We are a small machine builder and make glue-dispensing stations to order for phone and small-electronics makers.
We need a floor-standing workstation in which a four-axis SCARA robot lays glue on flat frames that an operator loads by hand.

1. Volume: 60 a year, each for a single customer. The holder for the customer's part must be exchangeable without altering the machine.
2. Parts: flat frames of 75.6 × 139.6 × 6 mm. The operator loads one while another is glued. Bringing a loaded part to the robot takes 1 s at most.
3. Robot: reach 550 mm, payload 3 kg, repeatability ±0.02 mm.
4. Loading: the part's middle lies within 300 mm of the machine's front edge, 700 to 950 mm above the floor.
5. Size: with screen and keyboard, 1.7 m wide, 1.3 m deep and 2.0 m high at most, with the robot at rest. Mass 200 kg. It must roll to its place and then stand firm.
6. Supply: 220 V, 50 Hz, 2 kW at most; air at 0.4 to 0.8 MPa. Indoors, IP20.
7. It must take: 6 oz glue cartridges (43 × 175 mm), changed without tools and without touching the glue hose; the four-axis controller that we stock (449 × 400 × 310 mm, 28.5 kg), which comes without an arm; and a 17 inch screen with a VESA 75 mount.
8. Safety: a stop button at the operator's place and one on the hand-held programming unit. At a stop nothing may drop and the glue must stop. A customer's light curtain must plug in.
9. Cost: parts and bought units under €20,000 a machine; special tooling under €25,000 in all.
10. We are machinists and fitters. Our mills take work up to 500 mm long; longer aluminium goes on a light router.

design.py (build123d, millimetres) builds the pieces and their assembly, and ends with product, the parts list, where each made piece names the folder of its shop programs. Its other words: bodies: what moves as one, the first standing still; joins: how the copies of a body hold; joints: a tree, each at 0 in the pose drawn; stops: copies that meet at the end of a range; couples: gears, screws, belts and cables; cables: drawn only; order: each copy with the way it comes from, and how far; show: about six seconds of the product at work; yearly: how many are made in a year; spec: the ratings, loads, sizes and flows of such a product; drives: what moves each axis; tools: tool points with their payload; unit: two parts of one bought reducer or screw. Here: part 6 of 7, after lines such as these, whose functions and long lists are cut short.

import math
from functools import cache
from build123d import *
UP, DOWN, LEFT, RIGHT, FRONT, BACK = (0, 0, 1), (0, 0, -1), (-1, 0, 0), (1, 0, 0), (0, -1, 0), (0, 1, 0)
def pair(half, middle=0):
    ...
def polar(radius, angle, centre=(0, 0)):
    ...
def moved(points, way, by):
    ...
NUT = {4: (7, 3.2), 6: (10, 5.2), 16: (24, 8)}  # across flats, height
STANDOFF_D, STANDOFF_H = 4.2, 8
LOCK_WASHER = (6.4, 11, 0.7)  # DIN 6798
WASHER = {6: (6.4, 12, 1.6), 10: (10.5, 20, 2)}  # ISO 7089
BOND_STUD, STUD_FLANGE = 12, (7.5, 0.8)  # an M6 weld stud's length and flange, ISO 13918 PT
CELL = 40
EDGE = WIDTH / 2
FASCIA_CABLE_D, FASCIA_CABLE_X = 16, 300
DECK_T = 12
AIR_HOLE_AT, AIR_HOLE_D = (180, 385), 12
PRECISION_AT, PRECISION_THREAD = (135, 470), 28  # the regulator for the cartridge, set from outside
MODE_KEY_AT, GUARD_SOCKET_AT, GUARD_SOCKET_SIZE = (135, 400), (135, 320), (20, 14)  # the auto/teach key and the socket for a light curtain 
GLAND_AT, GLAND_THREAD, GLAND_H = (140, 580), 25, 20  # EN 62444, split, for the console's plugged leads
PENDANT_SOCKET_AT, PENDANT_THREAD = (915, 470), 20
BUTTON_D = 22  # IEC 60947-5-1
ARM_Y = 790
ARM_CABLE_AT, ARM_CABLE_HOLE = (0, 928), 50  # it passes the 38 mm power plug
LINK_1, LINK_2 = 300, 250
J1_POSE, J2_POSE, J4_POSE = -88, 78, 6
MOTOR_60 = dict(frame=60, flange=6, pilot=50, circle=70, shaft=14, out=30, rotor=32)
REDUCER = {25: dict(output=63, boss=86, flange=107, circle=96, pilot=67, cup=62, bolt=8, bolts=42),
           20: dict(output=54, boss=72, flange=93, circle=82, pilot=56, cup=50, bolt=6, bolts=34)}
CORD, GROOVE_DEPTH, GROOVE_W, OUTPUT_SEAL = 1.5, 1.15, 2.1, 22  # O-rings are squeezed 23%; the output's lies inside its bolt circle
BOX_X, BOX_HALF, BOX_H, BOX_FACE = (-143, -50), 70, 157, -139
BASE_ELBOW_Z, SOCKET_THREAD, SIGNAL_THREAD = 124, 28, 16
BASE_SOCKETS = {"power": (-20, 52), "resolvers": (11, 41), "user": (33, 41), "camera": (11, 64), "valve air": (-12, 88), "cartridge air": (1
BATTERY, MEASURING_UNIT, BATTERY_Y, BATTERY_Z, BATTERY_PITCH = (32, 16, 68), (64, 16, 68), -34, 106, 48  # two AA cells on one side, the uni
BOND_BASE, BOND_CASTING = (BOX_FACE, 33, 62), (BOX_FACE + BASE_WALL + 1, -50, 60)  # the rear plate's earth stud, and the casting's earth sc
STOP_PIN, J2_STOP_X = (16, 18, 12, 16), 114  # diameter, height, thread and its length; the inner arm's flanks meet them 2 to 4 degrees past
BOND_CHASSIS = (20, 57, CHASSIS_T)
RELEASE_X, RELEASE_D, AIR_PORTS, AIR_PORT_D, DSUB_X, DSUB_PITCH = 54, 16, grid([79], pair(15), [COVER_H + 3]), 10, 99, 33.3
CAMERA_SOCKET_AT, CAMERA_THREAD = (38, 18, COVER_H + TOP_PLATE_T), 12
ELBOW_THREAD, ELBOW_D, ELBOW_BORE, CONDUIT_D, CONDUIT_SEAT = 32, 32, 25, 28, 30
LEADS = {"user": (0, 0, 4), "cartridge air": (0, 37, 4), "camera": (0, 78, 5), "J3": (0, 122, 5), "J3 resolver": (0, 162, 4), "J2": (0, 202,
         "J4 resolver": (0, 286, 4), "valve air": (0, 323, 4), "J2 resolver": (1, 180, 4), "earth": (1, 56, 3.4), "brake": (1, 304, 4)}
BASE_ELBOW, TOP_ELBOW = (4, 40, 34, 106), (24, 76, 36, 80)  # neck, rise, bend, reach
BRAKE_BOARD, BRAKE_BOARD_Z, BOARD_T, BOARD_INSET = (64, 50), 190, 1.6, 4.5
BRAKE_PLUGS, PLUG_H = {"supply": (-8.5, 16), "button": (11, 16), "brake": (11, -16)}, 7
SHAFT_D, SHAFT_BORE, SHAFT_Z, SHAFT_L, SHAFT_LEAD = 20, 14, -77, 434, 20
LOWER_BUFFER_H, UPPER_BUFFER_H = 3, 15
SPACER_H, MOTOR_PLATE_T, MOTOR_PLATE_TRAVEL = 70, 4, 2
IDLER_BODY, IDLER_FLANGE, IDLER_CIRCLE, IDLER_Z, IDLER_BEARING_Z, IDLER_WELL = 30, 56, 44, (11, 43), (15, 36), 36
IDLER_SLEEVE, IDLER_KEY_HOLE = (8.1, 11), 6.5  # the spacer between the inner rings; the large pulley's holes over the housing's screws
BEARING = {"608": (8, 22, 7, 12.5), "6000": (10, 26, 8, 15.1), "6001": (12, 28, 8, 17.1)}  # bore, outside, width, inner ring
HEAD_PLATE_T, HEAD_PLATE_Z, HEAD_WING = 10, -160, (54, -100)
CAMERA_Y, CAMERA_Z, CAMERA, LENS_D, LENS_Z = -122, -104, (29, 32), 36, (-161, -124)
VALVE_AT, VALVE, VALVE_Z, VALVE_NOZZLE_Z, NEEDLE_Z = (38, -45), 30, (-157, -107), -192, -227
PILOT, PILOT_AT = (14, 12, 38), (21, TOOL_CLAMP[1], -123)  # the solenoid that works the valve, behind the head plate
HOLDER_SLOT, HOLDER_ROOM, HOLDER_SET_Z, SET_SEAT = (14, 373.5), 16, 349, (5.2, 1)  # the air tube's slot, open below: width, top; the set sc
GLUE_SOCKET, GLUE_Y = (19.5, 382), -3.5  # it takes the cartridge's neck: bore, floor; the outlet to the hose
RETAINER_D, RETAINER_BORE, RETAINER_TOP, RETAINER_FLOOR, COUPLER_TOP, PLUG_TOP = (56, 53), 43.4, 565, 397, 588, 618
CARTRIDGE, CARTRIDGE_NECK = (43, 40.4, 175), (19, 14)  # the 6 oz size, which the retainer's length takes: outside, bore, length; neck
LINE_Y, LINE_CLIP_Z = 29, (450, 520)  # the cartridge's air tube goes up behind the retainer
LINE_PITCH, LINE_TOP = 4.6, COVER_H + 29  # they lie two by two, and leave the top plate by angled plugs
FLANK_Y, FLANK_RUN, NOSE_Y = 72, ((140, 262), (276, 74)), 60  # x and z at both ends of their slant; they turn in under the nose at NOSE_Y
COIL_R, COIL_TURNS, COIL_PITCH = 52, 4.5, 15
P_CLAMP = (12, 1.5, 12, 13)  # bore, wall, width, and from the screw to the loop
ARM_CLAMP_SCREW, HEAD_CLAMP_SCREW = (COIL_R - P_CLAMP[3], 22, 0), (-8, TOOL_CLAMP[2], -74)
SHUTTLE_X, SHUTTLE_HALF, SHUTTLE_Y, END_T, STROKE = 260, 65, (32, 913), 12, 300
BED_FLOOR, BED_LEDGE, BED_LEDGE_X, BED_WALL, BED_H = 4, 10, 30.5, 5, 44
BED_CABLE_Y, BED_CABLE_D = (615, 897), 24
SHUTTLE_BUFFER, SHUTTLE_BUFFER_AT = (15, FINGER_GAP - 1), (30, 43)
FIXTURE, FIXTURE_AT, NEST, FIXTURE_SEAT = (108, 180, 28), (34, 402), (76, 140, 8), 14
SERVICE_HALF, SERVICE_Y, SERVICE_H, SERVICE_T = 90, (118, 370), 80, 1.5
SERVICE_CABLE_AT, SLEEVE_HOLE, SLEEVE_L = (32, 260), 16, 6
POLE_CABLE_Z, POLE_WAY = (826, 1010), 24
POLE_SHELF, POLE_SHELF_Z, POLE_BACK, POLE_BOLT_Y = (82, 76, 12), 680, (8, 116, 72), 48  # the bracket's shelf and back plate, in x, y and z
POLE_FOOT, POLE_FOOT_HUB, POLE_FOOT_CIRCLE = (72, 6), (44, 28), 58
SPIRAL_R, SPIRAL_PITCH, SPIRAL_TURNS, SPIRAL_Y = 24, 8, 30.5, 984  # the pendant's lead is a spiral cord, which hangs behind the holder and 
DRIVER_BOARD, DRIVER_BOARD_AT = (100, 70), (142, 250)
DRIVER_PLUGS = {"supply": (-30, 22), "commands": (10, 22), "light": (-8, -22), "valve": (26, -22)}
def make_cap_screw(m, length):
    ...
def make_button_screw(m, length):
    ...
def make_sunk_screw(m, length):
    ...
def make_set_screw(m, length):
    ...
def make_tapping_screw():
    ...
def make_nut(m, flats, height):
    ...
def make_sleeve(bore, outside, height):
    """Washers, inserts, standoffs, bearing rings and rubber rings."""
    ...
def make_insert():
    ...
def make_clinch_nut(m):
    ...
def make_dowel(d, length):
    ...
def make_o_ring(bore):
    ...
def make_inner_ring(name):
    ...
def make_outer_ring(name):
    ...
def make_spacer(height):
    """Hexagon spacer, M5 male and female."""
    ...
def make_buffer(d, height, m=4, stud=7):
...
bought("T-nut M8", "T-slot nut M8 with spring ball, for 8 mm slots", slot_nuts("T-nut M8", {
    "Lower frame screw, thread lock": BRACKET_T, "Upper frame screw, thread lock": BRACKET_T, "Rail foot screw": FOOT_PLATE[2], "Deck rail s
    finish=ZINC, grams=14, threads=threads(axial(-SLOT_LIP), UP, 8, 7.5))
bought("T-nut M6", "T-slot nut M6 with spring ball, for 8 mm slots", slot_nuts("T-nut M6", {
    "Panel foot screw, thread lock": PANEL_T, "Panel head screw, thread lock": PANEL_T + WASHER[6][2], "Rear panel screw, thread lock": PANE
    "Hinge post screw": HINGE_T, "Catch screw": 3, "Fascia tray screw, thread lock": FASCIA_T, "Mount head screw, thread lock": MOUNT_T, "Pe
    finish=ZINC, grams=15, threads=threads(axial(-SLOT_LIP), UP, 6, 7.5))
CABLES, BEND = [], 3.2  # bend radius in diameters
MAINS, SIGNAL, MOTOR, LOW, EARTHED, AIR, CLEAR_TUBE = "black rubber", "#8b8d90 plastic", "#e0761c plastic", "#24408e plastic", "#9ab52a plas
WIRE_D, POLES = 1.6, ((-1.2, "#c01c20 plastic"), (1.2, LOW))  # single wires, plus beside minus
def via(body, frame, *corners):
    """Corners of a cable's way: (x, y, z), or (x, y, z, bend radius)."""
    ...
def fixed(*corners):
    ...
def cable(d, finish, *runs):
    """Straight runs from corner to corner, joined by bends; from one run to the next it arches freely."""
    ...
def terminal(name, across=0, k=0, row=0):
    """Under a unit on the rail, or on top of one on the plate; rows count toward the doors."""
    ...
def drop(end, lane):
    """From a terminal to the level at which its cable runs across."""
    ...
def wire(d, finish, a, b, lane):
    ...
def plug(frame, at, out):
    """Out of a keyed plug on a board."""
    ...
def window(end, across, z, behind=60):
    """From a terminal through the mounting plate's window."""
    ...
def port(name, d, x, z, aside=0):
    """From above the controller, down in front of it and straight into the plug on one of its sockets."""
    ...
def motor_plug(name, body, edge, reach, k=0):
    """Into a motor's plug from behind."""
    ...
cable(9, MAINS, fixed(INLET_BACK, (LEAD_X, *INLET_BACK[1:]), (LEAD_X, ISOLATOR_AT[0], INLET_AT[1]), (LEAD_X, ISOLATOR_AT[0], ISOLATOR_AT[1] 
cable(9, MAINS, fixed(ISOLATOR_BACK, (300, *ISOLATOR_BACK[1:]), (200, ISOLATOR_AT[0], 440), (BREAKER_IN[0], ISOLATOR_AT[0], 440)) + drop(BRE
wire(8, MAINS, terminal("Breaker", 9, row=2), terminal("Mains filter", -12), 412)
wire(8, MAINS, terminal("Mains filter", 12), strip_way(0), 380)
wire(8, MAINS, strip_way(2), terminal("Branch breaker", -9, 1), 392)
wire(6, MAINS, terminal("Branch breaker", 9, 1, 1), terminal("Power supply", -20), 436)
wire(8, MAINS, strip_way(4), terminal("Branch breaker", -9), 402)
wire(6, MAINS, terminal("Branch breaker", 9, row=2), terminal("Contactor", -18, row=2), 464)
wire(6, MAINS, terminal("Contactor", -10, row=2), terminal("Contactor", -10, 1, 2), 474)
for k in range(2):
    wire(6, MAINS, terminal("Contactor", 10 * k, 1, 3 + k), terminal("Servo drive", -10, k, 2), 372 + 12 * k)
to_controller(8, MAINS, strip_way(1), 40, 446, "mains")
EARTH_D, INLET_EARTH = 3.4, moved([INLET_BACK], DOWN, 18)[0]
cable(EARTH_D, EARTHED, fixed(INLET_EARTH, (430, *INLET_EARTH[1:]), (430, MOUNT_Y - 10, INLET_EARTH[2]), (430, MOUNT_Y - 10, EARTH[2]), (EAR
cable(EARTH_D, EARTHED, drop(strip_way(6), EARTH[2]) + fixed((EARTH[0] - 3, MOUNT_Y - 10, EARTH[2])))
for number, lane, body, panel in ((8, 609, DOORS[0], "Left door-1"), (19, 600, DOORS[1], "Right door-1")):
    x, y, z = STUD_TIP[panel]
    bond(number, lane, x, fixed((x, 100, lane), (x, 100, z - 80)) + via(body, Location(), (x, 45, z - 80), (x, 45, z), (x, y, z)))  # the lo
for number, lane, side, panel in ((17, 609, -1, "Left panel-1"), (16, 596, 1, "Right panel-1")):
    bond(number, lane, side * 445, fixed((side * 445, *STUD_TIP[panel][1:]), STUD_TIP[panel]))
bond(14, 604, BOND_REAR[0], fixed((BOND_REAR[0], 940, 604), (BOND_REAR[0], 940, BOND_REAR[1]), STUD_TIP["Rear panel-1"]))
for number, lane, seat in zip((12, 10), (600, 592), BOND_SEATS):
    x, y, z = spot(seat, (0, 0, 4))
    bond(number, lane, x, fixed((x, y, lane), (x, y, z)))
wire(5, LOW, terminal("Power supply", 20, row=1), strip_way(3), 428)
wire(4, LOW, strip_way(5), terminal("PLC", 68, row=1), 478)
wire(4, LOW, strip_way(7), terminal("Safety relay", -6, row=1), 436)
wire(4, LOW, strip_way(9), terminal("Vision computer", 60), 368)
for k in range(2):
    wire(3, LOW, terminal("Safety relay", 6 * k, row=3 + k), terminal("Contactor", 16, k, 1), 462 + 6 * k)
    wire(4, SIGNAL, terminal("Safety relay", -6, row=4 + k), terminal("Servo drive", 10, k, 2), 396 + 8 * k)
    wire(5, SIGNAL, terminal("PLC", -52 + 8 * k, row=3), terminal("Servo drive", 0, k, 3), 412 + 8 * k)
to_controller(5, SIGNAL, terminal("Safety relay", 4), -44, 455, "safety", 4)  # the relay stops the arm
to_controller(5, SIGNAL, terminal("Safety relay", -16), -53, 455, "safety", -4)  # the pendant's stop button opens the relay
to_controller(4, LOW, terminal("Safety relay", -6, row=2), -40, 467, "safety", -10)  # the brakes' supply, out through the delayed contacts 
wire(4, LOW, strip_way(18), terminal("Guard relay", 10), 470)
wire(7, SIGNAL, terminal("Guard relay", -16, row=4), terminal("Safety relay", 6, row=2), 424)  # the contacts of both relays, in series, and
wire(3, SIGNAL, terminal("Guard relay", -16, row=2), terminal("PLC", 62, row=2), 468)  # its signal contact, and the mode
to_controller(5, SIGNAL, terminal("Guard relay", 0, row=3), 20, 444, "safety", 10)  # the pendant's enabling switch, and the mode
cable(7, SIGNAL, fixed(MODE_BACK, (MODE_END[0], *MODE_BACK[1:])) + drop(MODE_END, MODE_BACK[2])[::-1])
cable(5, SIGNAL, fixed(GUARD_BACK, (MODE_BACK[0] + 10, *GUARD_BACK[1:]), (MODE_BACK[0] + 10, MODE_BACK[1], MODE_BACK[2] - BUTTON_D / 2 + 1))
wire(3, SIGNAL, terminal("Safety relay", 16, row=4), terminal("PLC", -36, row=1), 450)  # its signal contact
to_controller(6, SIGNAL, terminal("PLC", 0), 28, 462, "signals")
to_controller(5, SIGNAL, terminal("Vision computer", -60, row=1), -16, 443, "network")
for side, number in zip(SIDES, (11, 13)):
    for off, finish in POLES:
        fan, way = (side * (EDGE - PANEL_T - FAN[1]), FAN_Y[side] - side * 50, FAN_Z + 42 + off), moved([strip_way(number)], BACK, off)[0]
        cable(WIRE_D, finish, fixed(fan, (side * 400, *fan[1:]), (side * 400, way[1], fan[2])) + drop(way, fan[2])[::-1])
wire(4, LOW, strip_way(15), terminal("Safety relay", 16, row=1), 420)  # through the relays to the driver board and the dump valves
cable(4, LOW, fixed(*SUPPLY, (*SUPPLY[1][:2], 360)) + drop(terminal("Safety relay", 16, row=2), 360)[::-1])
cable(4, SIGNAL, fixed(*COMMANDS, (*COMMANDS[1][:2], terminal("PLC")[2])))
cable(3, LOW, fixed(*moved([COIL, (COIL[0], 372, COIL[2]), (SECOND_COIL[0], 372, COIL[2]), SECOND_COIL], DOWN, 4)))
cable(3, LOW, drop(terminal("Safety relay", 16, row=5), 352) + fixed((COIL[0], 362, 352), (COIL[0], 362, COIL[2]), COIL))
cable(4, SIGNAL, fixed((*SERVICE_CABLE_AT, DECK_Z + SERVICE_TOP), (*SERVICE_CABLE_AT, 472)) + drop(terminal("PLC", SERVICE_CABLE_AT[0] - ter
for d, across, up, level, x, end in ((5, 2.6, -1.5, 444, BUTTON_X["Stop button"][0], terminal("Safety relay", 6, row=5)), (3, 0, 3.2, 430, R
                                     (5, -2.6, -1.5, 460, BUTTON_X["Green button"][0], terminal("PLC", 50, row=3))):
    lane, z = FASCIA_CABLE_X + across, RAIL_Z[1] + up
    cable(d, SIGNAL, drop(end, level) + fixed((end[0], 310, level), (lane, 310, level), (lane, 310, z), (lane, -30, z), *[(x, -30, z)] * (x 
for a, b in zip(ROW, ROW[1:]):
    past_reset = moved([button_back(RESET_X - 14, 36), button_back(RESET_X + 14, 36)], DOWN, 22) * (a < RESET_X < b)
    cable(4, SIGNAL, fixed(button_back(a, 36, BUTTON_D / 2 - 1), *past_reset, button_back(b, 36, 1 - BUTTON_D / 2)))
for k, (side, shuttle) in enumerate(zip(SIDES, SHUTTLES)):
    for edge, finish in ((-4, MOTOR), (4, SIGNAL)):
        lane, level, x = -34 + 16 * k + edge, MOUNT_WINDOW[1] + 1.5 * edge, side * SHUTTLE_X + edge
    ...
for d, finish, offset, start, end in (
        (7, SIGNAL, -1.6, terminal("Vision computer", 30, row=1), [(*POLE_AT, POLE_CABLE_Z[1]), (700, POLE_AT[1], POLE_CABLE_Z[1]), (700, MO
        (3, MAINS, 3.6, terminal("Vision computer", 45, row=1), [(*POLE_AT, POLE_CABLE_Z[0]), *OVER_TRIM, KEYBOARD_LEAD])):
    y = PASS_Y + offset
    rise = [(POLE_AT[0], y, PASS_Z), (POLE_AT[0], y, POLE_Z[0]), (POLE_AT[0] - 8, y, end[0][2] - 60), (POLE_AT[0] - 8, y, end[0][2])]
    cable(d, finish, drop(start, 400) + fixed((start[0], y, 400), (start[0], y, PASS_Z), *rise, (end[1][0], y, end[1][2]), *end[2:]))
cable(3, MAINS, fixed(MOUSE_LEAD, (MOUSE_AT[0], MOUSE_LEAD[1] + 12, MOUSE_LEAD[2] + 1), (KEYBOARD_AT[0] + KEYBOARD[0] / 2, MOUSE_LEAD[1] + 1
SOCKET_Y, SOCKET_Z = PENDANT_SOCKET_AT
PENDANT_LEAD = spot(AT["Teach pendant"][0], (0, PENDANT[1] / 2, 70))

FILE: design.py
def spiral(quarters):
    """A point of the pendant's cord, so many quarter turns down."""
    return (*polar(SPIRAL_R, 180 - 90 * quarters, (PENDANT_LEAD[0] + SPIRAL_R, SPIRAL_Y)), PENDANT_LEAD[2] - SPIRAL_PITCH * quarters / 4)


SPIRAL_QUARTERS = round(4 * SPIRAL_TURNS)
TAIL_X, _, TAIL_Z = spiral(SPIRAL_QUARTERS)
cable(7, MAINS, fixed(PENDANT_LEAD, spiral(0)), *(fixed(*map(spiral, pair(0.004, k))) for k in range(1, SPIRAL_QUARTERS)),
      fixed((TAIL_X, SPIRAL_Y, TAIL_Z), (TAIL_X, SOCKET_Y, TAIL_Z), (TAIL_X, SOCKET_Y, SOCKET_Z), (EDGE + GLAND_H - 6, SOCKET_Y, SOCKET_Z)))
cable(7, MAINS, fixed((EDGE - 12, SOCKET_Y, SOCKET_Z), (300, SOCKET_Y, SOCKET_Z)) + port("pendant", 7, 300, SOCKET_Z))

# Air: through the filter regulator and the first dump valve; from there at line pressure to the head's solenoid, and through the precision regulator and the second dump valve
# to the cartridge. The second valve vents the cartridge directly, and the relief valve on its other outlet keeps it under the retainer's 0.7 MPa, however the knob is set.
AIR_OUT = spot(AT["Filter regulator"][0], (-32, -25, 0))
FEED, DUMPED, (BACK_X, BACK_Y, BACK_Z) = terminal("Solenoid valve"), terminal("Solenoid valve", -8), spot(AT["Air regulator"][0], (0, 0, 45))
cable(6, AIR, fixed(AIR_OUT, (AIR_OUT[0], *AIR_HOLE_AT), (FEED[0], *AIR_HOLE_AT)) + drop(FEED, AIR_HOLE_AT[1])[::-1])
cable(6, AIR, drop(DUMPED, 330) + fixed((DUMPED[0], BACK_Y - 8, 330), (DUMPED[0], BACK_Y - 8, BACK_Z), (BACK_X, BACK_Y - 8, BACK_Z)))
REGULATED = terminal("Solenoid valve", 0, 1)
cable(4, AIR, fixed((BACK_X, BACK_Y + 8, BACK_Z), (340, BACK_Y + 8, BACK_Z), (340, BACK_Y + 20, 342), (REGULATED[0], BACK_Y + 20, 342)) + drop(REGULATED, 342)[::-1])
wire(4, AIR, terminal("Solenoid valve", -8, 1), terminal("Relief valve"), 315)
PRESSURE_IN = terminal("PLC", 60, row=3)
cable(3, SIGNAL, fixed((BACK_X, BACK_Y, BACK_Z - 15), (PRESSURE_IN[0], BACK_Y, BACK_Z - 15)) + drop(PRESSURE_IN, BACK_Z - 15)[::-1])  # the regulator's pressure switch


def to_arm(name, d, finish, way, u, v, z, aside=0):
    """At the level z to the deck's hole, u and v off its middle, up behind the riser and into one of the base's sockets."""
    x, y = ARM_CABLE_AT[0] + u, ARM_CABLE_AT[1] + v
    face, row, level = spot(BASE, moved(rear_sockets(name), LEFT, {"power": 16, "valve air": 9, "cartridge air": 9}.get(name, 6))[0])
    out = face - 20 - BEND * d
    cable(d, finish, way + fixed((way[-1][1].X, y, z)) * (min(abs(way[-1][1].X - x), abs(way[-1][1].Y - y)) > 2 * BEND * d) + fixed((x, y, z), (x, y, level), (out, y, level), (out, row + aside, level), (face, row + aside, level)))


to_arm("power", 13, MOTOR, port("power", 13, 0, 530)[:0:-1], 0, -10, 530)
to_arm("resolvers", 7, SIGNAL, port("resolvers", 7, 0, 515)[:0:-1], -13, 4, 515)
to_arm("camera", 6, SIGNAL, window(terminal("Vision computer", -45), -3, 442)[:-1], -3, 6, 442)
for name, out, across, aside in (("light", 30, 10, -1.6), ("valve", 42, 14, 1.6)):
    start, (x, y, z) = plug(DRIVER, DRIVER_PLUGS[name], out)
    to_arm("user", 3, LOW, fixed(start, (x, y, z), (84, y, z), (84, y, 468), (across, y, 468)), across, 4, 468, aside)
to_arm("valve air", 4, AIR, window(terminal("Solenoid valve", 8), 6, 450)[:-1], 6, 13, 450)
to_arm("cartridge air", 4, AIR, window(terminal("Solenoid valve", 8, 1), -7, 455)[:-1], -5, 15, 455)

# The base: motor leads from the power socket, resolver leads from the measuring unit, and twelve leads into the conduit
INSIDE, BASE_OUT, J1_PLUG, UNIT_SIDE = REAR_FACE + 12, REAR_FACE - BASE_ELBOW[1], -MOTOR_60["frame"] / 2 - 7, -BATTERY_Y - MEASURING_UNIT[1] / 2
CONDUIT_START = BASE_ELBOW_Z + BASE_ELBOW[3] - CONDUIT_SEAT


def in_base(*corners):
    return via("frame", BASE, *corners)


def from_socket(name, x, u=0, v=0):
    y, z = BASE_SOCKETS[name]
    return in_base((INSIDE, y + u, z + v), (x, y + u, z + v))


def to_conduit(lead, finish, way):
    """From the end of way to the lead's place in the elbow."""
    (u, v), x = lead_place(lead), way[-1][1].X - spot(BASE)[0]
    cable(LEADS[lead][2], finish, way + in_base((x, v, BASE_ELBOW_Z + u), (BASE_OUT + u, v, BASE_ELBOW_Z + u, BASE_ELBOW[2] - u), (BASE_OUT + u, v, CONDUIT_START)))


cable(5, MOTOR, from_socket("power", -90, 3, -7) + in_base((-62, -5, 42), (J1_PLUG, -5, 42)))
cable(4, SIGNAL, in_base((J1_PLUG, 5, 42), (-82, 5, 42), (-82, -BATTERY_Y, 48), (-82, -BATTERY_Y, BATTERY_Z - BATTERY[2] / 2)))
cable(4, SIGNAL, from_socket("resolvers", -114) + in_base((-114, 12, 78), (-114, UNIT_SIDE, 78)))
for z, finish in POLES:
    cable(WIRE_D, finish, in_base((BOX_FACE + BATTERY[0], BATTERY_Y, 100 + z), (-78, BATTERY_Y, 100 + z), (-78, UNIT_SIDE, 100 + z)))
cable(EARTH_D, EARTHED, from_socket("power", -104, 7, 2) + in_base((-104, *BOND_BASE[1:]), (BOX_FACE + BOND_STUD, *BOND_BASE[1:])))
cable(EARTH_D, EARTHED, in_base((BOX_FACE + BOND_STUD, *BOND_BASE[1:]), (-108, *BOND_BASE[1:]), (-108, BOND_BASE[1], 35), (-108, -38, 35), (BOND_CASTING[0] - 3, -38, 35),
                                (BOND_CASTING[0] - 3, BOND_CASTING[1] + 5.5, BOND_CASTING[2] - 2)))  # to the casting, long enough to lay the plate aside
to_conduit("earth", EARTHED, in_base((BOX_FACE + BOND_STUD, BOND_BASE[1], BOND_BASE[2] - 2), (-98, BOND_BASE[1], BOND_BASE[2] - 2), (-98, 4, BOND_BASE[2] - 2)))
for lead, x, u, v in (("J2", -110, -2, 7), ("J3", -101, 3, 2), ("J4", -93, -7, 0), ("brake", -86, -3, -4)):
    to_conduit(lead, LOW if lead == "brake" else MOTOR, from_socket("power", x, u, v))
for lead, finish, x in (("camera", SIGNAL, -108), ("valve air", AIR, -115), ("cartridge air", AIR, -115)):
    to_conduit(lead, finish, from_socket(lead, x))
to_conduit("user", LOW, from_socket("user", -91) + in_base((-91, 6, 50)))
for lead, x in (("J2 resolver", -81), ("J3 resolver", -87), ("J4 resolver", -95)):
    to_conduit(lead, SIGNAL, in_base((x, UNIT_SIDE, BASE_ELBOW_Z + lead_place(lead)[0])))
CONDUIT_END, ELBOW_Z = CONDUIT_SEAT - TOP_ELBOW[3], TOP_Z + TOP_ELBOW[1]
# The conduit is long enough for the stretched shoulder; both its elbows swivel. The leads are drawn in with bare crimp contacts, which are clicked into their plugs afterwards.
CABLES.append({"d": CONDUIT_D, "finish": "#c9c9c9 plastic", "through": [
    *(["frame", spot(BASE, (BASE_OUT, 0, CONDUIT_START + up)), list(UP)] for up in (0, 200)),
    *(["outer arm", spot(ARM_2, (CONDUIT_END - out, 0, ELBOW_Z)), heading(ARM_2, RIGHT)] for out in (40, 0))]})


def from_conduit(lead, z):
    """One of the leads that lie round the top elbow's bore, down to z. Each has a keyed plug under the top plate, so that the cover lifts off."""
    u, v = lead_place(lead)
    return via("outer arm", ARM_2, (CONDUIT_END, v, ELBOW_Z + u), (u, v, ELBOW_Z + u, TOP_ELBOW[2] + u), (u, v, z))


def on_arm(*corners):
    return via("outer arm", ARM_2, *corners)


def on_brake_board(name, out):
    return [("outer arm", Vector(p), ()) for p in plug(BRAKE, BRAKE_PLUGS[name], out)]


def small_motor(n, z):
    """Into the side of the plug on the J3 or J4 motor."""
    side = 1 if n == 3 else -1
    return via("outer arm", AT[f"J{n} motor"][0], (40 * side, -24, z), (9 * side, -24, z))


cable(5, MOTOR, from_conduit("J2", 196) + motor_plug("J2 motor", "outer arm", 4, 26))
cable(4, SIGNAL, from_conduit("J2 resolver", 190) + motor_plug("J2 motor", "outer arm", -4, 22))
cable(5, MOTOR, from_conduit("J3", 200) + small_motor(3, -90))
cable(4, SIGNAL, from_conduit("J3 resolver", 207) + small_motor(3, -97))
cable(5, MOTOR, from_conduit("J4", 188) + small_motor(4, -90))
cable(4, SIGNAL, from_conduit("J4 resolver", 197) + small_motor(4, -97))
cable(EARTH_D, EARTHED, from_conduit("earth", 172) + on_arm((*BOND_CHASSIS[:2], 160), moved([BOND_CHASSIS], UP, 4)[0]))
cable(4, LOW, from_conduit("user", 208) + on_arm((DSUB_X, 0, 213), (DSUB_X, 0, TOP_Z - 8)))
cable(5, SIGNAL, from_conduit("camera", 213) + on_arm((*CAMERA_SOCKET_AT[:2], 213), moved([CAMERA_SOCKET_AT], DOWN, 12)[0]))
for lead, (x, y, z) in zip(("valve air", "cartridge air"), AIR_PORTS):
    cable(4, AIR, from_conduit(lead, 214) + on_arm((42, 0.6 * y, 212), (x, y, 214), (x, y, z - 12)))
cable(4, LOW, from_conduit("brake", BRAKE_BOARD_Z + BRAKE_PLUGS["supply"][1]) + on_brake_board("supply", 8)[::-1])
cable(3, LOW, on_brake_board("button", 10) + on_arm((20, 26, 204), (RELEASE_X, 4, 202), (RELEASE_X, 4, TOP_Z - 28)))
for n in (3, 4):
    cable(3, LOW, on_brake_board("brake", 20) + small_motor(n, -82))

# The head: its four lines go from the top plate down the cover's rear flank, tied to two saddles, and in under the nose. Between a clamp on the chassis and one on the tool clamp
# they are one heat-set coil of 1.5 m round the shaft, wound on over it like a key ring. The lift stretches the coil and the roll winds it from 3.4 to 5.6 turns, 138 to 83 across,
# so that the lines only bend, at 8 diameters or more. All turns share that; here they are drawn with the arm, the spline nut and the shaft in turn
# Only two plain tubes pass the hollow shaft, the glue hose and the cartridge's air; both end in push-in fittings, and no plug goes through.
PORT_Z, LOOP = HOLDER_SLOT[1] - 3.5, P_CLAMP[0] / 2 + P_CLAMP[1]
LINE_OUT_Y, LINE_OUT_Z = HEAD_CLAMP_SCREW[1] + LOOP, HEAD_CLAMP_SCREW[2] - P_CLAMP[3]


def on_head(*corners):
    return via("shaft", HEAD, *corners)


def head_line(d, finish, start, outer, upper, reach, *corners):
    """From the top plate, at its place in the bundle, through the coil and its lower clamp to x = reach, and on by these corners."""
    a, b, r = outer * LINE_PITCH / 2, upper * LINE_PITCH / 2, COIL_R + outer * LINE_PITCH / 2
    down = on_arm(start, (*start[:2], LINE_TOP), *((x + a, FLANK_Y - b, z + a / 2) for x, z in FLANK_RUN), (LINK_2 + r, NOSE_Y - b, 40), (LINK_2 + r, NOSE_Y - b, b - LOOP), (LINK_2 + r, 0, b - LOOP))
    quarters = round(4 * COIL_TURNS)
    turns = [via("outer arm" if k < 4 else "spline nut" if k < quarters / 2 else "shaft", AXIS, *((*polar(r, -90 * q), b - LOOP - COIL_PITCH * q / 4) for q in pair(0.004, k))) for k in range(1, quarters + 1)]
    out = on_head((-30, LINE_OUT_Y + a, LINE_OUT_Z + b), (reach, LINE_OUT_Y + a, LINE_OUT_Z + b), *corners)
    cable(d, finish, down, *turns, out)


VALVE_AIR, CARTRIDGE_AIR = moved(AIR_PORTS, UP, 9)
VALVE_PORT, (PILOT_X, PILOT_Y, PILOT_Z) = (VALVE_AT[0] + VALVE / 2 + 5, VALVE_AT[1], VALVE_Z[1] - 14), moved([PILOT_AT], BACK, PILOT[1] / 2)[0]
PILOT_SIDES = pair(PILOT[0] / 2, PILOT_X)
head_line(5, "#c9c9c9 plastic", moved([CAMERA_SOCKET_AT], UP, 3)[0], 1, 1, 60, (60, -70, -85), (36, CAMERA_Y, -46), (0, CAMERA_Y, -46), (0, CAMERA_Y, CAMERA_Z + CAMERA[1] + 6))
head_line(4, "#c9c9c9 plastic", (DSUB_X, 0, TOP_Z + 7), -1, 1, 48, (48, PILOT_Y + 2, -85), (48, PILOT_Y + 2, PILOT_Z + 9), (PILOT_SIDES[1], PILOT_Y + 2, PILOT_Z + 9))
head_line(4, CLEAR_TUBE, VALVE_AIR, 1, -1, 34, (34, LINE_OUT_Y, PILOT_Z), (PILOT_X, 12, PILOT_Z), (PILOT_X, PILOT_Y + PILOT[1] / 2, PILOT_Z))
head_line(4, CLEAR_TUBE, CARTRIDGE_AIR, -1, -1, 16, (16, LINE_OUT_Y - 2, -118), (0, 4, -118), (0, 4, PORT_Z), (0, 36, PORT_Z), (0, 36, 400), (0, LINE_Y, 430),
          (0, LINE_Y, PLUG_TOP + 16), (0, 0, PLUG_TOP + 16), (0, 0, PLUG_TOP))
cable(3, MAINS, on_head((PILOT_SIDES[0], PILOT_Y, PILOT_Z - 13), (-28, PILOT_Y, PILOT_Z - 13), (-28, CAMERA_Y + 56, PILOT_Z - 13), (-28, CAMERA_Y + 56, HEAD_PLATE_Z)))
cable(4, CLEAR_TUBE, on_head((PILOT_SIDES[1], PILOT_Y + 2, PILOT_Z - 9), (72, PILOT_Y + 2, PILOT_Z - 9), (72, *VALVE_PORT[1:]), VALVE_PORT))
GLUE_IN = (VALVE_AT[0], VALVE_AT[1] + 18, VALVE_INLET_Z)
cable(5, "#f0efe6 plastic", on_head(moved(GLUE_OUT, DOWN, 2)[0], (0, GLUE_Y, -120), (GLUE_IN[0], 4, -146), (GLUE_IN[0], 4, GLUE_IN[2]), GLUE_IN))



def needle_at(x, y, z, roll, hand):
    """Joint values that put the needle there, with the head turned by roll and the elbow bent to one hand."""
    turn = J1_POSE + J2_POSE + J4_POSE + roll
    u, v = polar(-VALVE_AT[1], turn + 90, polar(-VALVE_AT[0], turn, (x, y - ARM_Y)))
    elbow = hand * math.acos((u * u + v * v - LINK_1 ** 2 - LINK_2 ** 2) / (2 * LINK_1 * LINK_2))
    j1, j2 = math.degrees(math.atan2(v, u) - math.atan2(LINK_2 * math.sin(elbow), LINK_1 + LINK_2 * math.cos(elbow))), math.degrees(elbow)
    values = (j1 - J1_POSE, j2 - J2_POSE, z - spot(HEAD)[2] - NEEDLE_Z, turn - j1 - j2 - J4_POSE)
    return dict(zip(("J1 shoulder", "J2 elbow", "J3 lift", "J4 roll"), (round(value, 1) for value in values)))


def bead(side, corner, lift=0):
    x, y, z = spot(FIXTURES[side > 0], (corner[0] * (NEST[0] / 2 - 8), corner[1] * (NEST[1] / 2 - 8), FIXTURE[2] + 1 + lift))
    return needle_at(x, y, z, 0 if side > 0 else -45, side)


ROUND, RETRACT = ((1, 1), (-1, 1), (-1, -1), (1, -1)), 64
SHOW = [
    {"move": {**bead(1, ROUND[-1]), "left shuttle": -STROKE}, "seconds": 0.8},
    *({"move": bead(1, corner), "seconds": 0.35} for corner in ROUND),
    {"move": {**bead(1, ROUND[-1], RETRACT), "left shuttle": 0}, "seconds": 0.7},
    {"move": {**bead(-1, ROUND[-1], RETRACT), "right shuttle": -STROKE}, "seconds": 1.1},
    *({"move": bead(-1, corner), "seconds": 0.35} for corner in (ROUND[-1], *ROUND)),
    {"move": bead(-1, ROUND[-1], RETRACT), "seconds": 0.25},
    {"move": {"J1 shoulder": 0, "J2 elbow": 0, "J3 lift": 0, "J4 roll": 0, "right shuttle": 0}, "seconds": 1.1},
]


if __name__ == "__main__":
    assembly = Compound(children=[
        *[at * make_post() for at in AT["Post"]],  # Post
        *[at * make_cross_rail() for at in AT["Cross rail"]],  # Cross rail
        *[at * make_fascia_rail() for at in AT["Fascia rail"]],  # Fascia rail
        *[at * make_side_rail() for at in AT["Side rail"]],  # Side rail
        *[at * make_corner_bracket() for at in AT["Corner bracket"]],  # Corner bracket
        *[at * make_button_screw(8, 16) for at in AT["Lower frame screw, thread lock"]],  # Lower frame screw, thread lock
        *[at * make_button_screw(8, 16) for at in AT["Upper frame screw, thread lock"]],  # Upper frame screw, thread lock
        *[at * make_foot_plate() for at in AT["Foot plate"]],  # Foot plate
        *[at * make_button_screw(8, 30) for at in AT["Post foot screw"]],  # Post foot screw
        *[at * make_button_screw(8, 22) for at in AT["Rail foot screw"]],  # Rail foot screw
        *[at * make_levelling_foot() for at in AT["Levelling foot"]],  # Levelling foot
        *[at * make_foot_pad() for at in AT["Foot pad"]],  # Foot pad
        *[at * make_nut(16, *NUT[16]) for at in AT["Foot lock nut"]],  # Foot lock nut
        *[at * make_caster_fork() for at in AT["Caster fork"]],  # Caster fork
        *[at * make_caster_wheel() for at in AT["Caster wheel"]],  # Caster wheel
        *[at * make_button_screw(6, 12) for at in AT["Caster screw, thread lock"]],  # Caster screw, thread lock
        *[at * make_floor() for at in AT["Floor"]],  # Floor
        *[at * make_clinch_nut(6) for at in AT["Floor clinch nut"]],  # Floor clinch nut
        *[at * make_button_screw(6, 12) for at in AT["Floor screw, thread lock"]],  # Floor screw, thread lock
        *[at * make_deck() for at in AT["Deck"]],  # Deck
        *[at * make_cable_sleeve(ARM_CABLE_HOLE, DECK_T) for at in AT["Deck sleeve"]],  # Deck sleeve
        *[at * make_cable_sleeve(FASCIA_CABLE_D, CELL + 2) for at in AT["Rail sleeve"]],  # Rail sleeve
        *[at * make_sunk_screw(8, 30) for at in AT["Deck post screw"]],  # Deck post screw
        *[at * make_sunk_screw(8, 22) for at in AT["Deck rail screw"]],  # Deck rail screw
        *[at * make_left_panel() for at in AT["Left panel"]],  # Left panel
        *[at * make_right_panel() for at in AT["Right panel"]],  # Right panel
        *[at * make_rear_panel() for at in AT["Rear panel"]],  # Rear panel
        *[at * make_recess() for at in AT["Recess"]],  # Recess
        *[at * make_button_screw(6, 12) for at in AT["Panel foot screw, thread lock"]],  # Panel foot screw, thread lock
        *[at * make_button_screw(6, 12) for at in AT["Panel head screw, thread lock"]],  # Panel head screw, thread lock
        *[at * make_sleeve(*WASHER[6]) for at in AT["Panel shim"]],  # Panel shim
        *[at * make_button_screw(6, 12) for at in AT["Rear panel screw, thread lock"]],  # Rear panel screw, thread lock
        *[at * make_fan() for at in AT["Fan"]],  # Fan
        *[at * make_button_screw(4, 10) for at in AT["Fan screw, thread lock"]],  # Fan screw, thread lock
        *[at * make_mains_inlet() for at in AT["Mains inlet"]],  # Mains inlet
        *[at * make_grommet(AIR_HOLE_D) for at in AT["Hose grommet"]],  # Hose grommet
        *[at * make_filter_regulator() for at in AT["Filter regulator"]],  # Filter regulator
        *[at * make_tapping_screw() for at in AT["Side tapping screw"]],  # Side tapping screw
        *[at * make_bulkhead(GLAND_THREAD, 30, GLAND_H, 17) for at in AT["Cable gland"]],  # Cable gland
        *[at * make_nut(GLAND_THREAD, 30, 4) for at in AT["Gland nut"]],  # Gland nut
        *[at * make_socket(PENDANT_THREAD, 25, GLAND_H) for at in AT["Pendant socket"]],  # Pendant socket
        *[at * make_nut(PENDANT_THREAD, 24, 4) for at in AT["Pendant socket nut"]],  # Pendant socket nut
        *[at * make_precision_regulator() for at in AT["Air regulator"]],  # Air regulator
        *[at * make_nut(PRECISION_THREAD, 32, 4) for at in AT["Regulator nut"]],  # Regulator nut
        *[at * make_rotary_switch(64, 12, 50) for at in AT["Isolator"]],  # Isolator
        *[at * make_isolator_knob() for at in AT["Isolator knob"]],  # Isolator knob
        *[at * make_nut(BUTTON_D, 27, 4) for at in AT["Isolator nut"]],  # Isolator nut
        *[at * make_rotary_switch(30, 11, 50) for at in AT["Mode switch"]],  # Mode switch
        *[at * make_mode_key() for at in AT["Mode key"]],  # Mode key
        *[at * make_nut(BUTTON_D, 27, 4) for at in AT["Mode switch nut"]],  # Mode switch nut
        *[at * make_socket(SIGNAL_THREAD, *GUARD_SOCKET_SIZE) for at in AT["Guard socket"]],  # Guard socket
        *[at * make_guard_plug() for at in AT["Guard plug"]],  # Guard plug
        *[at * make_nut(SIGNAL_THREAD, 19, 4) for at in AT["Guard socket nut"]],  # Guard socket nut
        *[at * make_door(1) for at in AT["Left door"]],  # Left door
        *[at * make_door(-1) for at in AT["Right door"]],  # Right door
        *[at * make_frame_leaf() for at in AT["Frame leaf"]],  # Frame leaf
        *[at * make_door_leaf() for at in AT["Door leaf"]],  # Door leaf
        *[at * make_sunk_screw(6, 16) for at in AT["Hinge post screw"]],  # Hinge post screw
        *[at * make_sunk_screw(5, 10) for at in AT["Hinge door screw"]],  # Hinge door screw
        *[at * make_clinch_nut(5) for at in AT["Door clinch nut"]],  # Door clinch nut
        *[at * make_door_handle() for at in AT["Door handle"]],  # Door handle
        *[at * make_door_catch() for at in AT["Door catch"]],  # Door catch
        *[at * make_button_screw(6, 12) for at in AT["Catch screw"]],  # Catch screw
        *[at * make_fascia() for at in AT["Fascia"]],  # Fascia
        *[at * make_fascia_end() for at in AT["Fascia end"]],  # Fascia end
        *[at * make_fascia_tray() for at in AT["Fascia tray"]],  # Fascia tray
        *[at * make_fascia_rib() for at in AT["Fascia rib"]],  # Fascia rib
        *[at * make_clinch_nut(4) for at in AT["Tray clinch nut"]],  # Tray clinch nut
        *[at * make_button_screw(6, 12) for at in AT["Fascia tray screw, thread lock"]],  # Fascia tray screw, thread lock
        *[at * make_button_screw(4, 8) for at in AT["Fascia screw, thread lock"]],  # Fascia screw, thread lock
        *[at * make_switch_body(BUTTON_D, 30, 11, 45) for at in AT["Red button"]],  # Red button
        *[at * make_switch_cap(BUTTON_D, 25, 11.5, 16) for at in AT["Red cap"]],  # Red cap
        *[at * make_switch_body(BUTTON_D, 30, 11, 45) for at in AT["Green button"]],  # Green button
        *[at * make_switch_cap(BUTTON_D, 25, 11.5, 16) for at in AT["Green cap"]],  # Green cap
        *[at * make_switch_body(BUTTON_D, 30, 11, 45) for at in AT["Blue button"]],  # Blue button
        *[at * make_switch_cap(BUTTON_D, 25, 11.5, 16) for at in AT["Blue cap"]],  # Blue cap
        *[at * make_switch_body(BUTTON_D, 40, 7, 45) for at in AT["Stop button"]],  # Stop button
        *[at * make_switch_cap(BUTTON_D, 32, 11, 22) for at in AT["Stop cap"]],  # Stop cap
        *[at * make_nut(BUTTON_D, 27, 4) for at in AT["Button nut"]],  # Button nut
        *[at * make_mounting_plate() for at in AT["Mounting plate"]],  # Mounting plate
        *[at * make_button_screw(6, 12) for at in AT["Mount head screw, thread lock"]],  # Mount head screw, thread lock
        *[at * make_button_screw(6, 12) for at in AT["Mount foot screw, thread lock"]],  # Mount foot screw, thread lock
        *[at * make_button_screw(6, 16) for at in AT["Earth stud"]],  # Earth stud
        *[at * make_edge_trim() for at in AT["Edge trim"]],  # Edge trim
        *[at * make_din_rail() for at in AT["DIN rail"]],  # DIN rail
        *[at * make_din_unit("Breaker") for at in AT["Breaker"]],  # Breaker
        *[at * make_din_unit("Branch breaker") for at in AT["Branch breaker"]],  # Branch breaker
        *[at * make_din_unit("Contactor") for at in AT["Contactor"]],  # Contactor
        *[at * make_din_unit("Safety relay") for at in AT["Safety relay"]],  # Safety relay
        *[at * make_din_unit("Guard relay") for at in AT["Guard relay"]],  # Guard relay
        *[at * make_din_unit("Power supply") for at in AT["Power supply"]],  # Power supply
        *[at * make_din_unit("PLC") for at in AT["PLC"]],  # PLC
        *[at * make_din_unit("Terminal strip") for at in AT["Terminal strip"]],  # Terminal strip
        *[at * make_plate_unit("Servo drive") for at in AT["Servo drive"]],  # Servo drive
        *[at * make_plate_unit("Mains filter") for at in AT["Mains filter"]],  # Mains filter
        *[at * make_plate_unit("Vision computer") for at in AT["Vision computer"]],  # Vision computer
        *[at * make_plate_unit("Solenoid valve") for at in AT["Solenoid valve"]],  # Solenoid valve
        *[at * make_plate_unit("Relief valve") for at in AT["Relief valve"]],  # Relief valve
        *[at * make_tapping_screw() for at in AT["Switchgear screw"]],  # Switchgear screw
        *[at * make_board(DRIVER_BOARD) for at in AT["Driver board"]],  # Driver board
        *[at * make_sleeve(3, STANDOFF_D, STANDOFF_H) for at in AT["Driver standoff"]],  # Driver standoff
        *[at * make_cap_screw(3, 8) for at in AT["Driver board screw"]],  # Driver board screw
        *[at * make_controller() for at in AT["Arm controller"]],  # Arm controller
        *[at * make_button_screw(6, 12) for at in AT["Controller screw, thread lock"]],  # Controller screw, thread lock
        *[at * make_riser_flange() for at in AT["Riser flange"]],  # Riser flange
        *[at * make_riser_tube() for at in AT["Riser tube"]],  # Riser tube
        *[at * make_riser_top() for at in AT["Riser top"]],  # Riser top
        *[at * make_cap_screw(8, 35) for at in AT["Riser bolt"]],  # Riser bolt
        *[at * make_dowel(6, 20) for at in AT["Riser pin"]],  # Riser pin
        *[at * make_dowel(6, 16) for at in AT["Base pin"]],  # Base pin
        *[at * make_base() for at in AT["Base"]],  # Base
        *[at * make_sleeve(*WASHER[10]) for at in AT["Base washer"]],  # Base washer
        *[at * make_cap_screw(10, 30) for at in AT["Base bolt"]],  # Base bolt
        *[at * make_adapter(25) for at in AT["Shoulder adapter"]],  # Shoulder adapter
        *[at * make_circular_spline(25) for at in AT["J1 circular spline"]],  # J1 circular spline
        *[at * make_flexspline(25) for at in AT["J1 flexspline"]],  # J1 flexspline
        *[at * make_wave_generator(25) for at in AT["J1 wave generator"]],  # J1 wave generator
        *[at * make_stator("400 W") for at in AT["J1 motor"]],  # J1 motor
        *[at * make_rotor("400 W") for at in AT["J1 rotor"]],  # J1 rotor
        *[at * make_cap_screw(4, 12) for at in AT["J1 motor screw"]],  # J1 motor screw
        *[at * make_cap_screw(5, 12) for at in AT["J1 generator screw, thread lock"]],  # J1 generator screw, thread lock
        *[at * make_cap_screw(5, 35) for at in AT["J1 reducer screw"]],  # J1 reducer screw
        *[at * make_cap_screw(4, 16) for at in AT["J1 adapter screw"]],  # J1 adapter screw
        *[at * make_cap_screw(8, 25) for at in AT["J1 output screw"]],  # J1 output screw
        *[at * make_o_ring(MOTOR_60["pilot"]) for at in AT["Motor O-ring"]],  # Motor O-ring
        *[at * make_o_ring(REDUCER[25]["pilot"]) for at in AT["J1 adapter O-ring"]],  # J1 adapter O-ring
        *[at * make_o_ring(OUTPUT_SEAL) for at in AT["Output O-ring"]],  # Output O-ring
        *[at * make_rear_plate() for at in AT["Rear plate"]],  # Rear plate
        *[at * make_button_screw(4, 10) for at in AT["Rear plate screw, thread lock"]],  # Rear plate screw, thread lock
        *[at * make_base_unit(BATTERY) for at in AT["Backup battery"]],  # Backup battery
        *[at * make_base_unit(MEASURING_UNIT) for at in AT["Measuring unit"]],  # Measuring unit
        *[at * make_cap_screw(3, 8) for at in AT["Battery screw"]],  # Battery screw
        *[at * make_socket(SOCKET_THREAD, 38, 22) for at in AT["Base socket"]],  # Base socket
        *[at * make_nut(SOCKET_THREAD, 32, 4) for at in AT["Socket nut"]],  # Socket nut
        *[at * make_socket(SIGNAL_THREAD, 20, 12) for at in AT["Signal socket"]],  # Signal socket
        *[at * make_nut(SIGNAL_THREAD, 19, 4) for at in AT["Signal socket nut"]],  # Signal socket nut
        *[at * make_bulkhead(AIR_PORT_D, 14, 9, 4.2) for at in AT["Base air port"]],  # Base air port
        *[at * make_nut(AIR_PORT_D, 13, 4) for at in AT["Base air port nut"]],  # Base air port nut
        *[at * make_conduit_elbow(*BASE_ELBOW) for at in AT["Base elbow"]],  # Base elbow
        *[at * make_nut(ELBOW_THREAD, 36, 4) for at in AT["Base elbow nut"]],  # Base elbow nut
        *[at * make_calibration_lug() for at in AT["Calibration lug"]],  # Calibration lug
        *[at * make_cap_screw(4, 16) for at in AT["Lug screw"]],  # Lug screw
        *[at * make_dowel(4, 16) for at in AT["Lug pin"]],  # Lug pin
        *[at * make_stop_block() for at in AT["Stop block"]],  # Stop block
        *[at * make_cap_screw(8, 35) for at in AT["Stop block screw"]],  # Stop block screw
        *[at * make_buffer(*STOP_PIN) for at in AT["Stop pin"]],  # Stop pin
        *[at * make_inner_arm() for at in AT["Inner arm"]],  # Inner arm
        *[at * make_shoulder_cap() for at in AT["Shoulder cap"]],  # Shoulder cap
        *[at * make_sunk_screw(3, 8) for at in AT["Shoulder cap screw"]],  # Shoulder cap screw
        *[at * make_belly_plate() for at in AT["Belly plate"]],  # Belly plate
        *[at * make_button_screw(3, 8) for at in AT["Belly screw, thread lock"]],  # Belly screw, thread lock
        *[at * make_chassis() for at in AT["Chassis"]],  # Chassis
        *[at * make_adapter(20) for at in AT["Elbow adapter"]],  # Elbow adapter
        *[at * make_circular_spline(20) for at in AT["J2 circular spline"]],  # J2 circular spline
        *[at * make_flexspline(20) for at in AT["J2 flexspline"]],  # J2 flexspline
        *[at * make_wave_generator(20) for at in AT["J2 wave generator"]],  # J2 wave generator
        *[at * make_stator("200 W") for at in AT["J2 motor"]],  # J2 motor
        *[at * make_rotor("200 W") for at in AT["J2 rotor"]],  # J2 rotor
        *[at * make_cap_screw(4, 12) for at in AT["J2 motor screw"]],  # J2 motor screw
        *[at * make_cap_screw(5, 12) for at in AT["J2 generator screw, thread lock"]],  # J2 generator screw, thread lock
        *[at * make_cap_screw(5, 40) for at in AT["J2 reducer screw"]],  # J2 reducer screw
        *[at * make_cap_screw(4, 16) for at in AT["J2 adapter screw"]],  # J2 adapter screw
        *[at * make_cap_screw(6, 25) for at in AT["J2 output screw"]],  # J2 output screw
        *[at * make_o_ring(REDUCER[20]["pilot"]) for at in AT["J2 adapter O-ring"]],  # J2 adapter O-ring
        *[at * make_spline_shaft() for at in AT["Spline shaft"]],  # Spline shaft
        *[at * make_screw_nut() for at in AT["Screw nut"]],  # Screw nut
        *[at * make_nut_ring() for at in AT["Screw nut ring"]],  # Screw nut ring
        *[at * make_spline_nut() for at in AT["Spline nut"]],  # Spline nut
        *[at * make_nut_ring() for at in AT["Spline nut ring"]],  # Spline nut ring
        *[at * make_cap_screw(4, 14) for at in AT["Spline ring screw"]],  # Spline ring screw
        *[at * make_cap_screw(4, 14) for at in AT["Screw ring screw"]],  # Screw ring screw
        *[at * make_nut_bridge() for at in AT["Nut bridge"]],  # Nut bridge
        *[at * make_cap_screw(5, 25) for at in AT["Bridge screw"]],  # Bridge screw
        *[at * make_dowel(4, 16) for at in AT["Bridge pin"]],  # Bridge pin
        *[at * make_nut_pulley("J4") for at in AT["Roll pulley"]],  # Roll pulley
        *[at * make_nut_pulley("J3") for at in AT["Lift pulley"]],  # Lift pulley
        *[at * make_cap_screw(4, 16) for at in AT["Roll pulley screw, thread lock"]],  # Roll pulley screw, thread lock
        *[at * make_cap_screw(4, 16) for at in AT["Lift pulley screw, thread lock"]],  # Lift pulley screw, thread lock
        *[at * make_spacer(SPACER_H) for at in AT["Motor spacer"]],  # Motor spacer
        *[at * make_motor_plate() for at in AT["Motor plate"]],  # Motor plate
        *[at * make_cap_screw(5, 12) for at in AT["Motor plate screw, thread lock"]],  # Motor plate screw, thread lock
        *[at * make_stator("100 W brake") for at in AT["J3 motor"]],  # J3 motor
        *[at * make_rotor("100 W brake") for at in AT["J3 rotor"]],  # J3 rotor
        *[at * make_stator("100 W brake") for at in AT["J4 motor"]],  # J4 motor
        *[at * make_rotor("100 W brake") for at in AT["J4 rotor"]],  # J4 rotor
        *[at * make_cap_screw(4, 10) for at in AT["Small motor screw"]],  # Small motor screw
        *[at * make_idler_housing() for at in AT["Idler housing"]],  # Idler housing
        *[at * make_idler_shaft() for at in AT["Idler shaft"]],  # Idler shaft
        *[at * make_cap_screw(4, 14) for at in AT["Idler screw"]],  # Idler screw
        *[at * make_inner_ring("608") for at in AT["Idler inner ring"]],  # Idler inner ring
        *[at * make_outer_ring("608") for at in AT["Idler outer ring"]],  # Idler outer ring

        *[at * make_sleeve(*IDLER_SLEEVE, IDLER_BEARING_Z[1] - IDLER_BEARING_Z[0] - BEARING["608"][2]) for at in AT["Idler spacer"]],  # Idler spacer
        *[at * make_small_pulley("J3 motor pulley") for at in AT["J3 motor pulley"]],  # J3 motor pulley
        *[at * make_small_pulley("J4 motor pulley") for at in AT["J4 motor pulley"]],  # J4 motor pulley
        *[at * make_small_pulley("Idler large pulley") for at in AT["Idler large pulley"]],  # Idler large pulley
        *[at * make_small_pulley("Idler small pulley") for at in AT["Idler small pulley"]],  # Idler small pulley
        *[at * make_set_screw(4, 5) for at in AT["Pulley set screw, thread lock"]],  # Pulley set screw, thread lock
        *[at * make_belt("J3") for at in AT["Lift belt"]],  # Lift belt
        *[at * make_belt("J4 first") for at in AT["First roll belt"]],  # First roll belt
        *[at * make_belt("J4 second") for at in AT["Second roll belt"]],  # Second roll belt
        *[at * make_stop_collar() for at in AT["Stop collar"]],  # Stop collar
        *[at * make_cap_screw(4, 12) for at in AT["Collar screw"]],  # Collar screw
        *[at * make_sleeve(SHAFT_D - 0.5, 32, LOWER_BUFFER_H) for at in AT["Lower buffer"]],  # Lower buffer
        *[at * make_sleeve(SHAFT_D + 1, 36, UPPER_BUFFER_H) for at in AT["Upper buffer"]],  # Upper buffer
        *[at * make_harness_bracket() for at in AT["Harness bracket"]],  # Harness bracket
        *[at * make_cap_screw(5, 12) for at in AT["Harness screw, thread lock"]],  # Harness screw, thread lock
        *[at * make_clinch_nut(4) for at in AT["Harness clinch nut"]],  # Harness clinch nut
        *[at * make_sleeve(3, STANDOFF_D, STANDOFF_H) for at in AT["Brake standoff"]],  # Brake standoff
        *[at * make_board(BRAKE_BOARD) for at in AT["Brake board"]],  # Brake board
        *[at * make_cap_screw(3, 8) for at in AT["Brake board screw"]],  # Brake board screw
        *[at * make_arm_cover() for at in AT["Arm cover"]],  # Arm cover
        *[at * make_insert() for at in AT["Cover insert"]],  # Cover insert
        *[at * make_cap_screw(4, 25) for at in AT["Cover screw"]],  # Cover screw
        *[at * make_top_plate() for at in AT["Top plate"]],  # Top plate
        *[at * make_cap_screw(4, 12) for at in AT["Top plate screw"]],  # Top plate screw
        *[at * make_conduit_elbow(*TOP_ELBOW) for at in AT["Top elbow"]],  # Top elbow
        *[at * make_nut(ELBOW_THREAD, 36, 4) for at in AT["Top elbow nut"]],  # Top elbow nut
        *[at * make_lead_grip() for at in AT["Lead grip"]],  # Lead grip
        *[at * make_switch_body(RELEASE_D, 24, 9, 28) for at in AT["Brake release button"]],  # Brake release button
        *[at * make_switch_cap(RELEASE_D, 17, 9.5, 14) for at in AT["Brake release cap"]],  # Brake release cap
        *[at * make_nut(RELEASE_D, 19, 4) for at in AT["Release nut"]],  # Release nut
        *[at * make_bulkhead(AIR_PORT_D, 14, 9, 4.2) for at in AT["Air port"]],  # Air port
        *[at * make_nut(AIR_PORT_D, 13, 4) for at in AT["Air port nut"]],  # Air port nut
        *[at * make_user_connector() for at in AT["User connector"]],  # User connector
        *[at * make_screw_lock() for at in AT["User connector screw"]],  # User connector screw
        *[at * make_socket(CAMERA_THREAD, 16, 9) for at in AT["Camera socket"]],  # Camera socket
        *[at * make_nut(CAMERA_THREAD, 14, 4) for at in AT["Camera socket nut"]],  # Camera socket nut
        *[at * make_tool_clamp() for at in AT["Tool clamp"]],  # Tool clamp
        *[at * make_cap_screw(5, 20) for at in AT["Tool clamp screw"]],  # Tool clamp screw
        *[at * make_set_screw(5, 10) for at in AT["Clocking screw, thread lock"]],  # Clocking screw, thread lock
        *[at * make_head_plate() for at in AT["Head plate"]],  # Head plate
        *[at * make_sunk_screw(4, 16) for at in AT["Head plate screw"]],  # Head plate screw
        *[at * make_dowel(4, 16) for at in AT["Head pin"]],  # Head pin
        *[at * make_camera_arm() for at in AT["Camera arm"]],  # Camera arm
        *[at * make_cap_screw(4, 16) for at in AT["Camera arm screw"]],  # Camera arm screw
        *[at * make_camera() for at in AT["Camera"]],  # Camera
        *[at * make_cap_screw(3, 14) for at in AT["Camera screw"]],  # Camera screw
        *[at * make_lens() for at in AT["Lens"]],  # Lens
        *[at * make_ring_light() for at in AT["Ring light"]],  # Ring light
        *[at * make_cap_screw(4, 35) for at in AT["Ring light screw"]],  # Ring light screw
        *[at * make_valve_cylinder() for at in AT["Valve cylinder"]],  # Valve cylinder
        *[at * make_valve_chamber() for at in AT["Valve chamber"]],  # Valve chamber
        *[at * make_cap_screw(4, 16) for at in AT["Valve screw"]],  # Valve screw
        *[at * make_pilot_solenoid() for at in AT["Pilot solenoid"]],  # Pilot solenoid
        *[at * make_cap_screw(3, 20) for at in AT["Pilot screw"]],  # Pilot screw
        *[at * make_needle() for at in AT["Needle"]],  # Needle
        *[at * make_cartridge_holder() for at in AT["Cartridge holder"]],  # Cartridge holder
        *[at * make_glue_fitting() for at in AT["Glue fitting"]],  # Glue fitting
        *[at * make_o_ring(CARTRIDGE_NECK[0]) for at in AT["Neck O-ring"]],  # Neck O-ring
        *[at * make_set_screw(5, 8) for at in AT["Holder set screw, thread lock"]],  # Holder set screw, thread lock
        *[at * make_retainer() for at in AT["Retainer"]],  # Retainer
        *[at * make_line_clip() for at in AT["Line clip"]],  # Line clip
        *[at * make_p_clamp() for at in AT["Coil clamp"]],  # Coil clamp
        *[at * make_button_screw(4, 10) for at in AT["Coil clamp screw, thread lock"]],  # Coil clamp screw, thread lock
        *[at * make_cartridge() for at in AT["Cartridge"]],  # Cartridge
        *[at * make_retainer_cap() for at in AT["Retainer cap"]],  # Retainer cap
        *[at * make_o_ring(CAP_SEAL) for at in AT["Cap O-ring"]],  # Cap O-ring
        *[at * make_air_coupler() for at in AT["Air coupler"]],  # Air coupler
        *[at * make_air_plug() for at in AT["Air plug"]],  # Air plug
        *[at * make_shuttle_bed() for at in AT["Shuttle bed"]],  # Shuttle bed
        *[at * make_cable_sleeve(BED_CABLE_D, BED_FLOOR + DECK_T) for at in AT["Bed sleeve"]],  # Bed sleeve
        *[at * make_cap_screw(6, 20) for at in AT["Bed screw"]],  # Bed screw
        *[at * make_dowel(6, 20) for at in AT["Bed pin"]],  # Bed pin
        *[at * make_guide_rail() for at in AT["Guide rail"]],  # Guide rail
        *[at * make_cap_screw(4, 14) for at in AT["Guide screw"]],  # Guide screw
        *[at * make_guide_block() for at in AT["Guide block"]],  # Guide block
        *[at * make_slider() for at in AT["Slider"]],  # Slider
        *[at * make_cap_screw(4, 14) for at in AT["Guide block screw"]],  # Guide block screw
        *[at * make_nut_block() for at in AT["Nut block"]],  # Nut block
        *[at * make_cap_screw(4, 10) for at in AT["Nut block screw, thread lock"]],  # Nut block screw, thread lock
        *[at * make_ball_nut() for at in AT["Ball nut"]],  # Ball nut
        *[at * make_cap_screw(5, 20) for at in AT["Ball nut screw"]],  # Ball nut screw
        *[at * make_ball_screw() for at in AT["Ball screw"]],  # Ball screw
        *[at * make_support_block() for at in AT["Support block"]],  # Support block
        *[at * make_drive_block() for at in AT["Drive block"]],  # Drive block
        *[at * make_cap_screw(5, 20) for at in AT["Bearing block screw"]],  # Bearing block screw
        *[at * make_inner_ring("6000") for at in AT["Floating inner ring"]],  # Floating inner ring
        *[at * make_outer_ring("6000") for at in AT["Floating outer ring"]],  # Floating outer ring
        *[at * make_inner_ring("6001") for at in AT["Fixed inner ring"]],  # Fixed inner ring
        *[at * make_outer_ring("6001") for at in AT["Fixed outer ring"]],  # Fixed outer ring
        *[at * make_bearing_retainer() for at in AT["Bearing retainer"]],  # Bearing retainer
        *[at * make_button_screw(4, 10) for at in AT["Retainer screw, thread lock"]],  # Retainer screw, thread lock
        *[at * make_bearing_nut() for at in AT["Bearing nut"]],  # Bearing nut
        *[at * make_coupling() for at in AT["Coupling"]],  # Coupling
        *[at * make_stator("200 W") for at in AT["Shuttle motor"]],  # Shuttle motor
        *[at * make_rotor("200 W") for at in AT["Shuttle rotor"]],  # Shuttle rotor
        *[at * make_cap_screw(4, 14) for at in AT["Shuttle motor screw"]],  # Shuttle motor screw
        *[at * make_buffer(*SHUTTLE_BUFFER) for at in AT["Shuttle buffer"]],  # Shuttle buffer
        *[at * make_sensor() for at in AT["Shuttle sensor"]],  # Shuttle sensor
        *[at * make_cap_screw(3, 8) for at in AT["Sensor screw"]],  # Sensor screw
        *[at * make_end_plate() for at in AT["End plate"]],  # End plate
        *[at * make_shuttle_cover() for at in AT["Shuttle cover"]],  # Shuttle cover
        *[at * make_cap_screw(3, 14) for at in AT["End plate screw"]],  # End plate screw
        *[at * make_cap_screw(3, 14) for at in AT["Shuttle cover screw"]],  # Shuttle cover screw
        *[at * make_carriage_plate() for at in AT["Carriage plate"]],  # Carriage plate
        *[at * make_sunk_screw(5, 20) for at in AT["Carriage screw"]],  # Carriage screw
        *[at * make_fixture() for at in AT["Fixture"]],  # Fixture
        *[at * make_cap_screw(4, 20) for at in AT["Fixture screw"]],  # Fixture screw
        *[at * make_dowel(6, 20) for at in AT["Fixture pin"]],  # Fixture pin
        *[at * make_workpiece() for at in AT["Workpiece"]],  # Workpiece
        *[at * make_service_housing() for at in AT["Service housing"]],  # Service housing
        *[at * make_spacer(SERVICE_H) for at in AT["Service spacer"]],  # Service spacer
        *[at * make_button_screw(5, 10) for at in AT["Service screw, thread lock"]],  # Service screw, thread lock
        *[at * make_purge_block() for at in AT["Purge block"]],  # Purge block
        *[at * make_purge_cup() for at in AT["Purge cup"]],  # Purge cup
        *[at * make_calibrator() for at in AT["Nozzle calibrator"]],  # Nozzle calibrator
        *[at * make_button_screw(4, 10) for at in AT["Service unit screw"]],  # Service unit screw
        *[at * make_pole_bracket() for at in AT["Pole bracket"]],  # Pole bracket
        *[at * make_button_screw(8, 20) for at in AT["Pole bracket screw, thread lock"]],  # Pole bracket screw, thread lock
        *[at * make_pole_foot() for at in AT["Pole foot"]],  # Pole foot
        *[at * make_cap_screw(6, 50) for at in AT["Pole bolt"]],  # Pole bolt
        *[at * make_nut(6, *NUT[6]) for at in AT["Pole nut"]],  # Pole nut
        *[at * make_pole() for at in AT["Pole"]],  # Pole
        *[at * make_set_screw(6, 6) for at in AT["Pole set screw, thread lock"]],  # Pole set screw, thread lock
        *[at * make_cable_sleeve(POLE_WAY, POLE_SHELF[2] + POLE_FOOT[1] + 1) for at in AT["Pole sleeve"]],  # Pole sleeve
        *[at * make_cable_sleeve(SLEEVE_HOLE, SLEEVE_L) for at in AT["Small sleeve"]],  # Small sleeve
        *[at * make_pole_plug() for at in AT["Pole plug"]],  # Pole plug
        *[at * make_pole_collar() for at in AT["Pole collar"]],  # Pole collar
        *[at * make_cap_screw(6, 20) for at in AT["Pole collar screw"]],  # Pole collar screw
        *[at * make_console_link() for at in AT["Console link"]],  # Console link
        *[at * make_tray_seat() for at in AT["Tray seat"]],  # Tray seat
        *[at * make_cap_screw(8, 25) for at in AT["Pivot screw, thread lock"]],  # Pivot screw, thread lock
        *[at * make_monitor_bracket() for at in AT["Monitor bracket"]],  # Monitor bracket
        *[at * make_button_screw(8, 16) for at in AT["Monitor pivot screw, thread lock"]],  # Monitor pivot screw, thread lock
        *[at * make_monitor() for at in AT["Monitor"]],  # Monitor
        *[at * make_screen() for at in AT["Screen"]],  # Screen
        *[at * make_button_screw(4, 10) for at in AT["Monitor screw"]],  # Monitor screw
        *[at * make_keyboard_tray() for at in AT["Keyboard tray"]],  # Keyboard tray
        *[at * make_button_screw(4, 10) for at in AT["Keyboard tray screw, thread lock"]],  # Keyboard tray screw, thread lock
        *[at * make_tray_trim() for at in AT["Tray edge trim"]],  # Tray edge trim
        *[at * make_keyboard() for at in AT["Keyboard"]],  # Keyboard
        *[at * make_mouse() for at in AT["Mouse"]],  # Mouse
        *[at * make_pendant_holder() for at in AT["Pendant holder"]],  # Pendant holder
        *[at * make_button_screw(6, 12) for at in AT["Pendant holder screw, thread lock"]],  # Pendant holder screw, thread lock
        *[at * make_pendant() for at in AT["Teach pendant"]],  # Teach pendant
        *[at * make_weld_stud() for at in AT["Bonding stud"]],  # Bonding stud
        *[at * make_sleeve(*LOCK_WASHER) for at in AT["Earth lock washer"]],  # Earth lock washer
        *[at * make_nut(6, *NUT[6]) for at in AT["Earth nut"]],  # Earth nut
        *[at * make_button_screw(6, 12) for at in AT["Deck earth screw"]],  # Deck earth screw
        *[at * make_button_screw(6, 12) for at in AT["Frame earth screw"]],  # Frame earth screw
        *[at * make_button_screw(6, 12) for at in AT["Chassis earth screw"]],  # Chassis earth screw
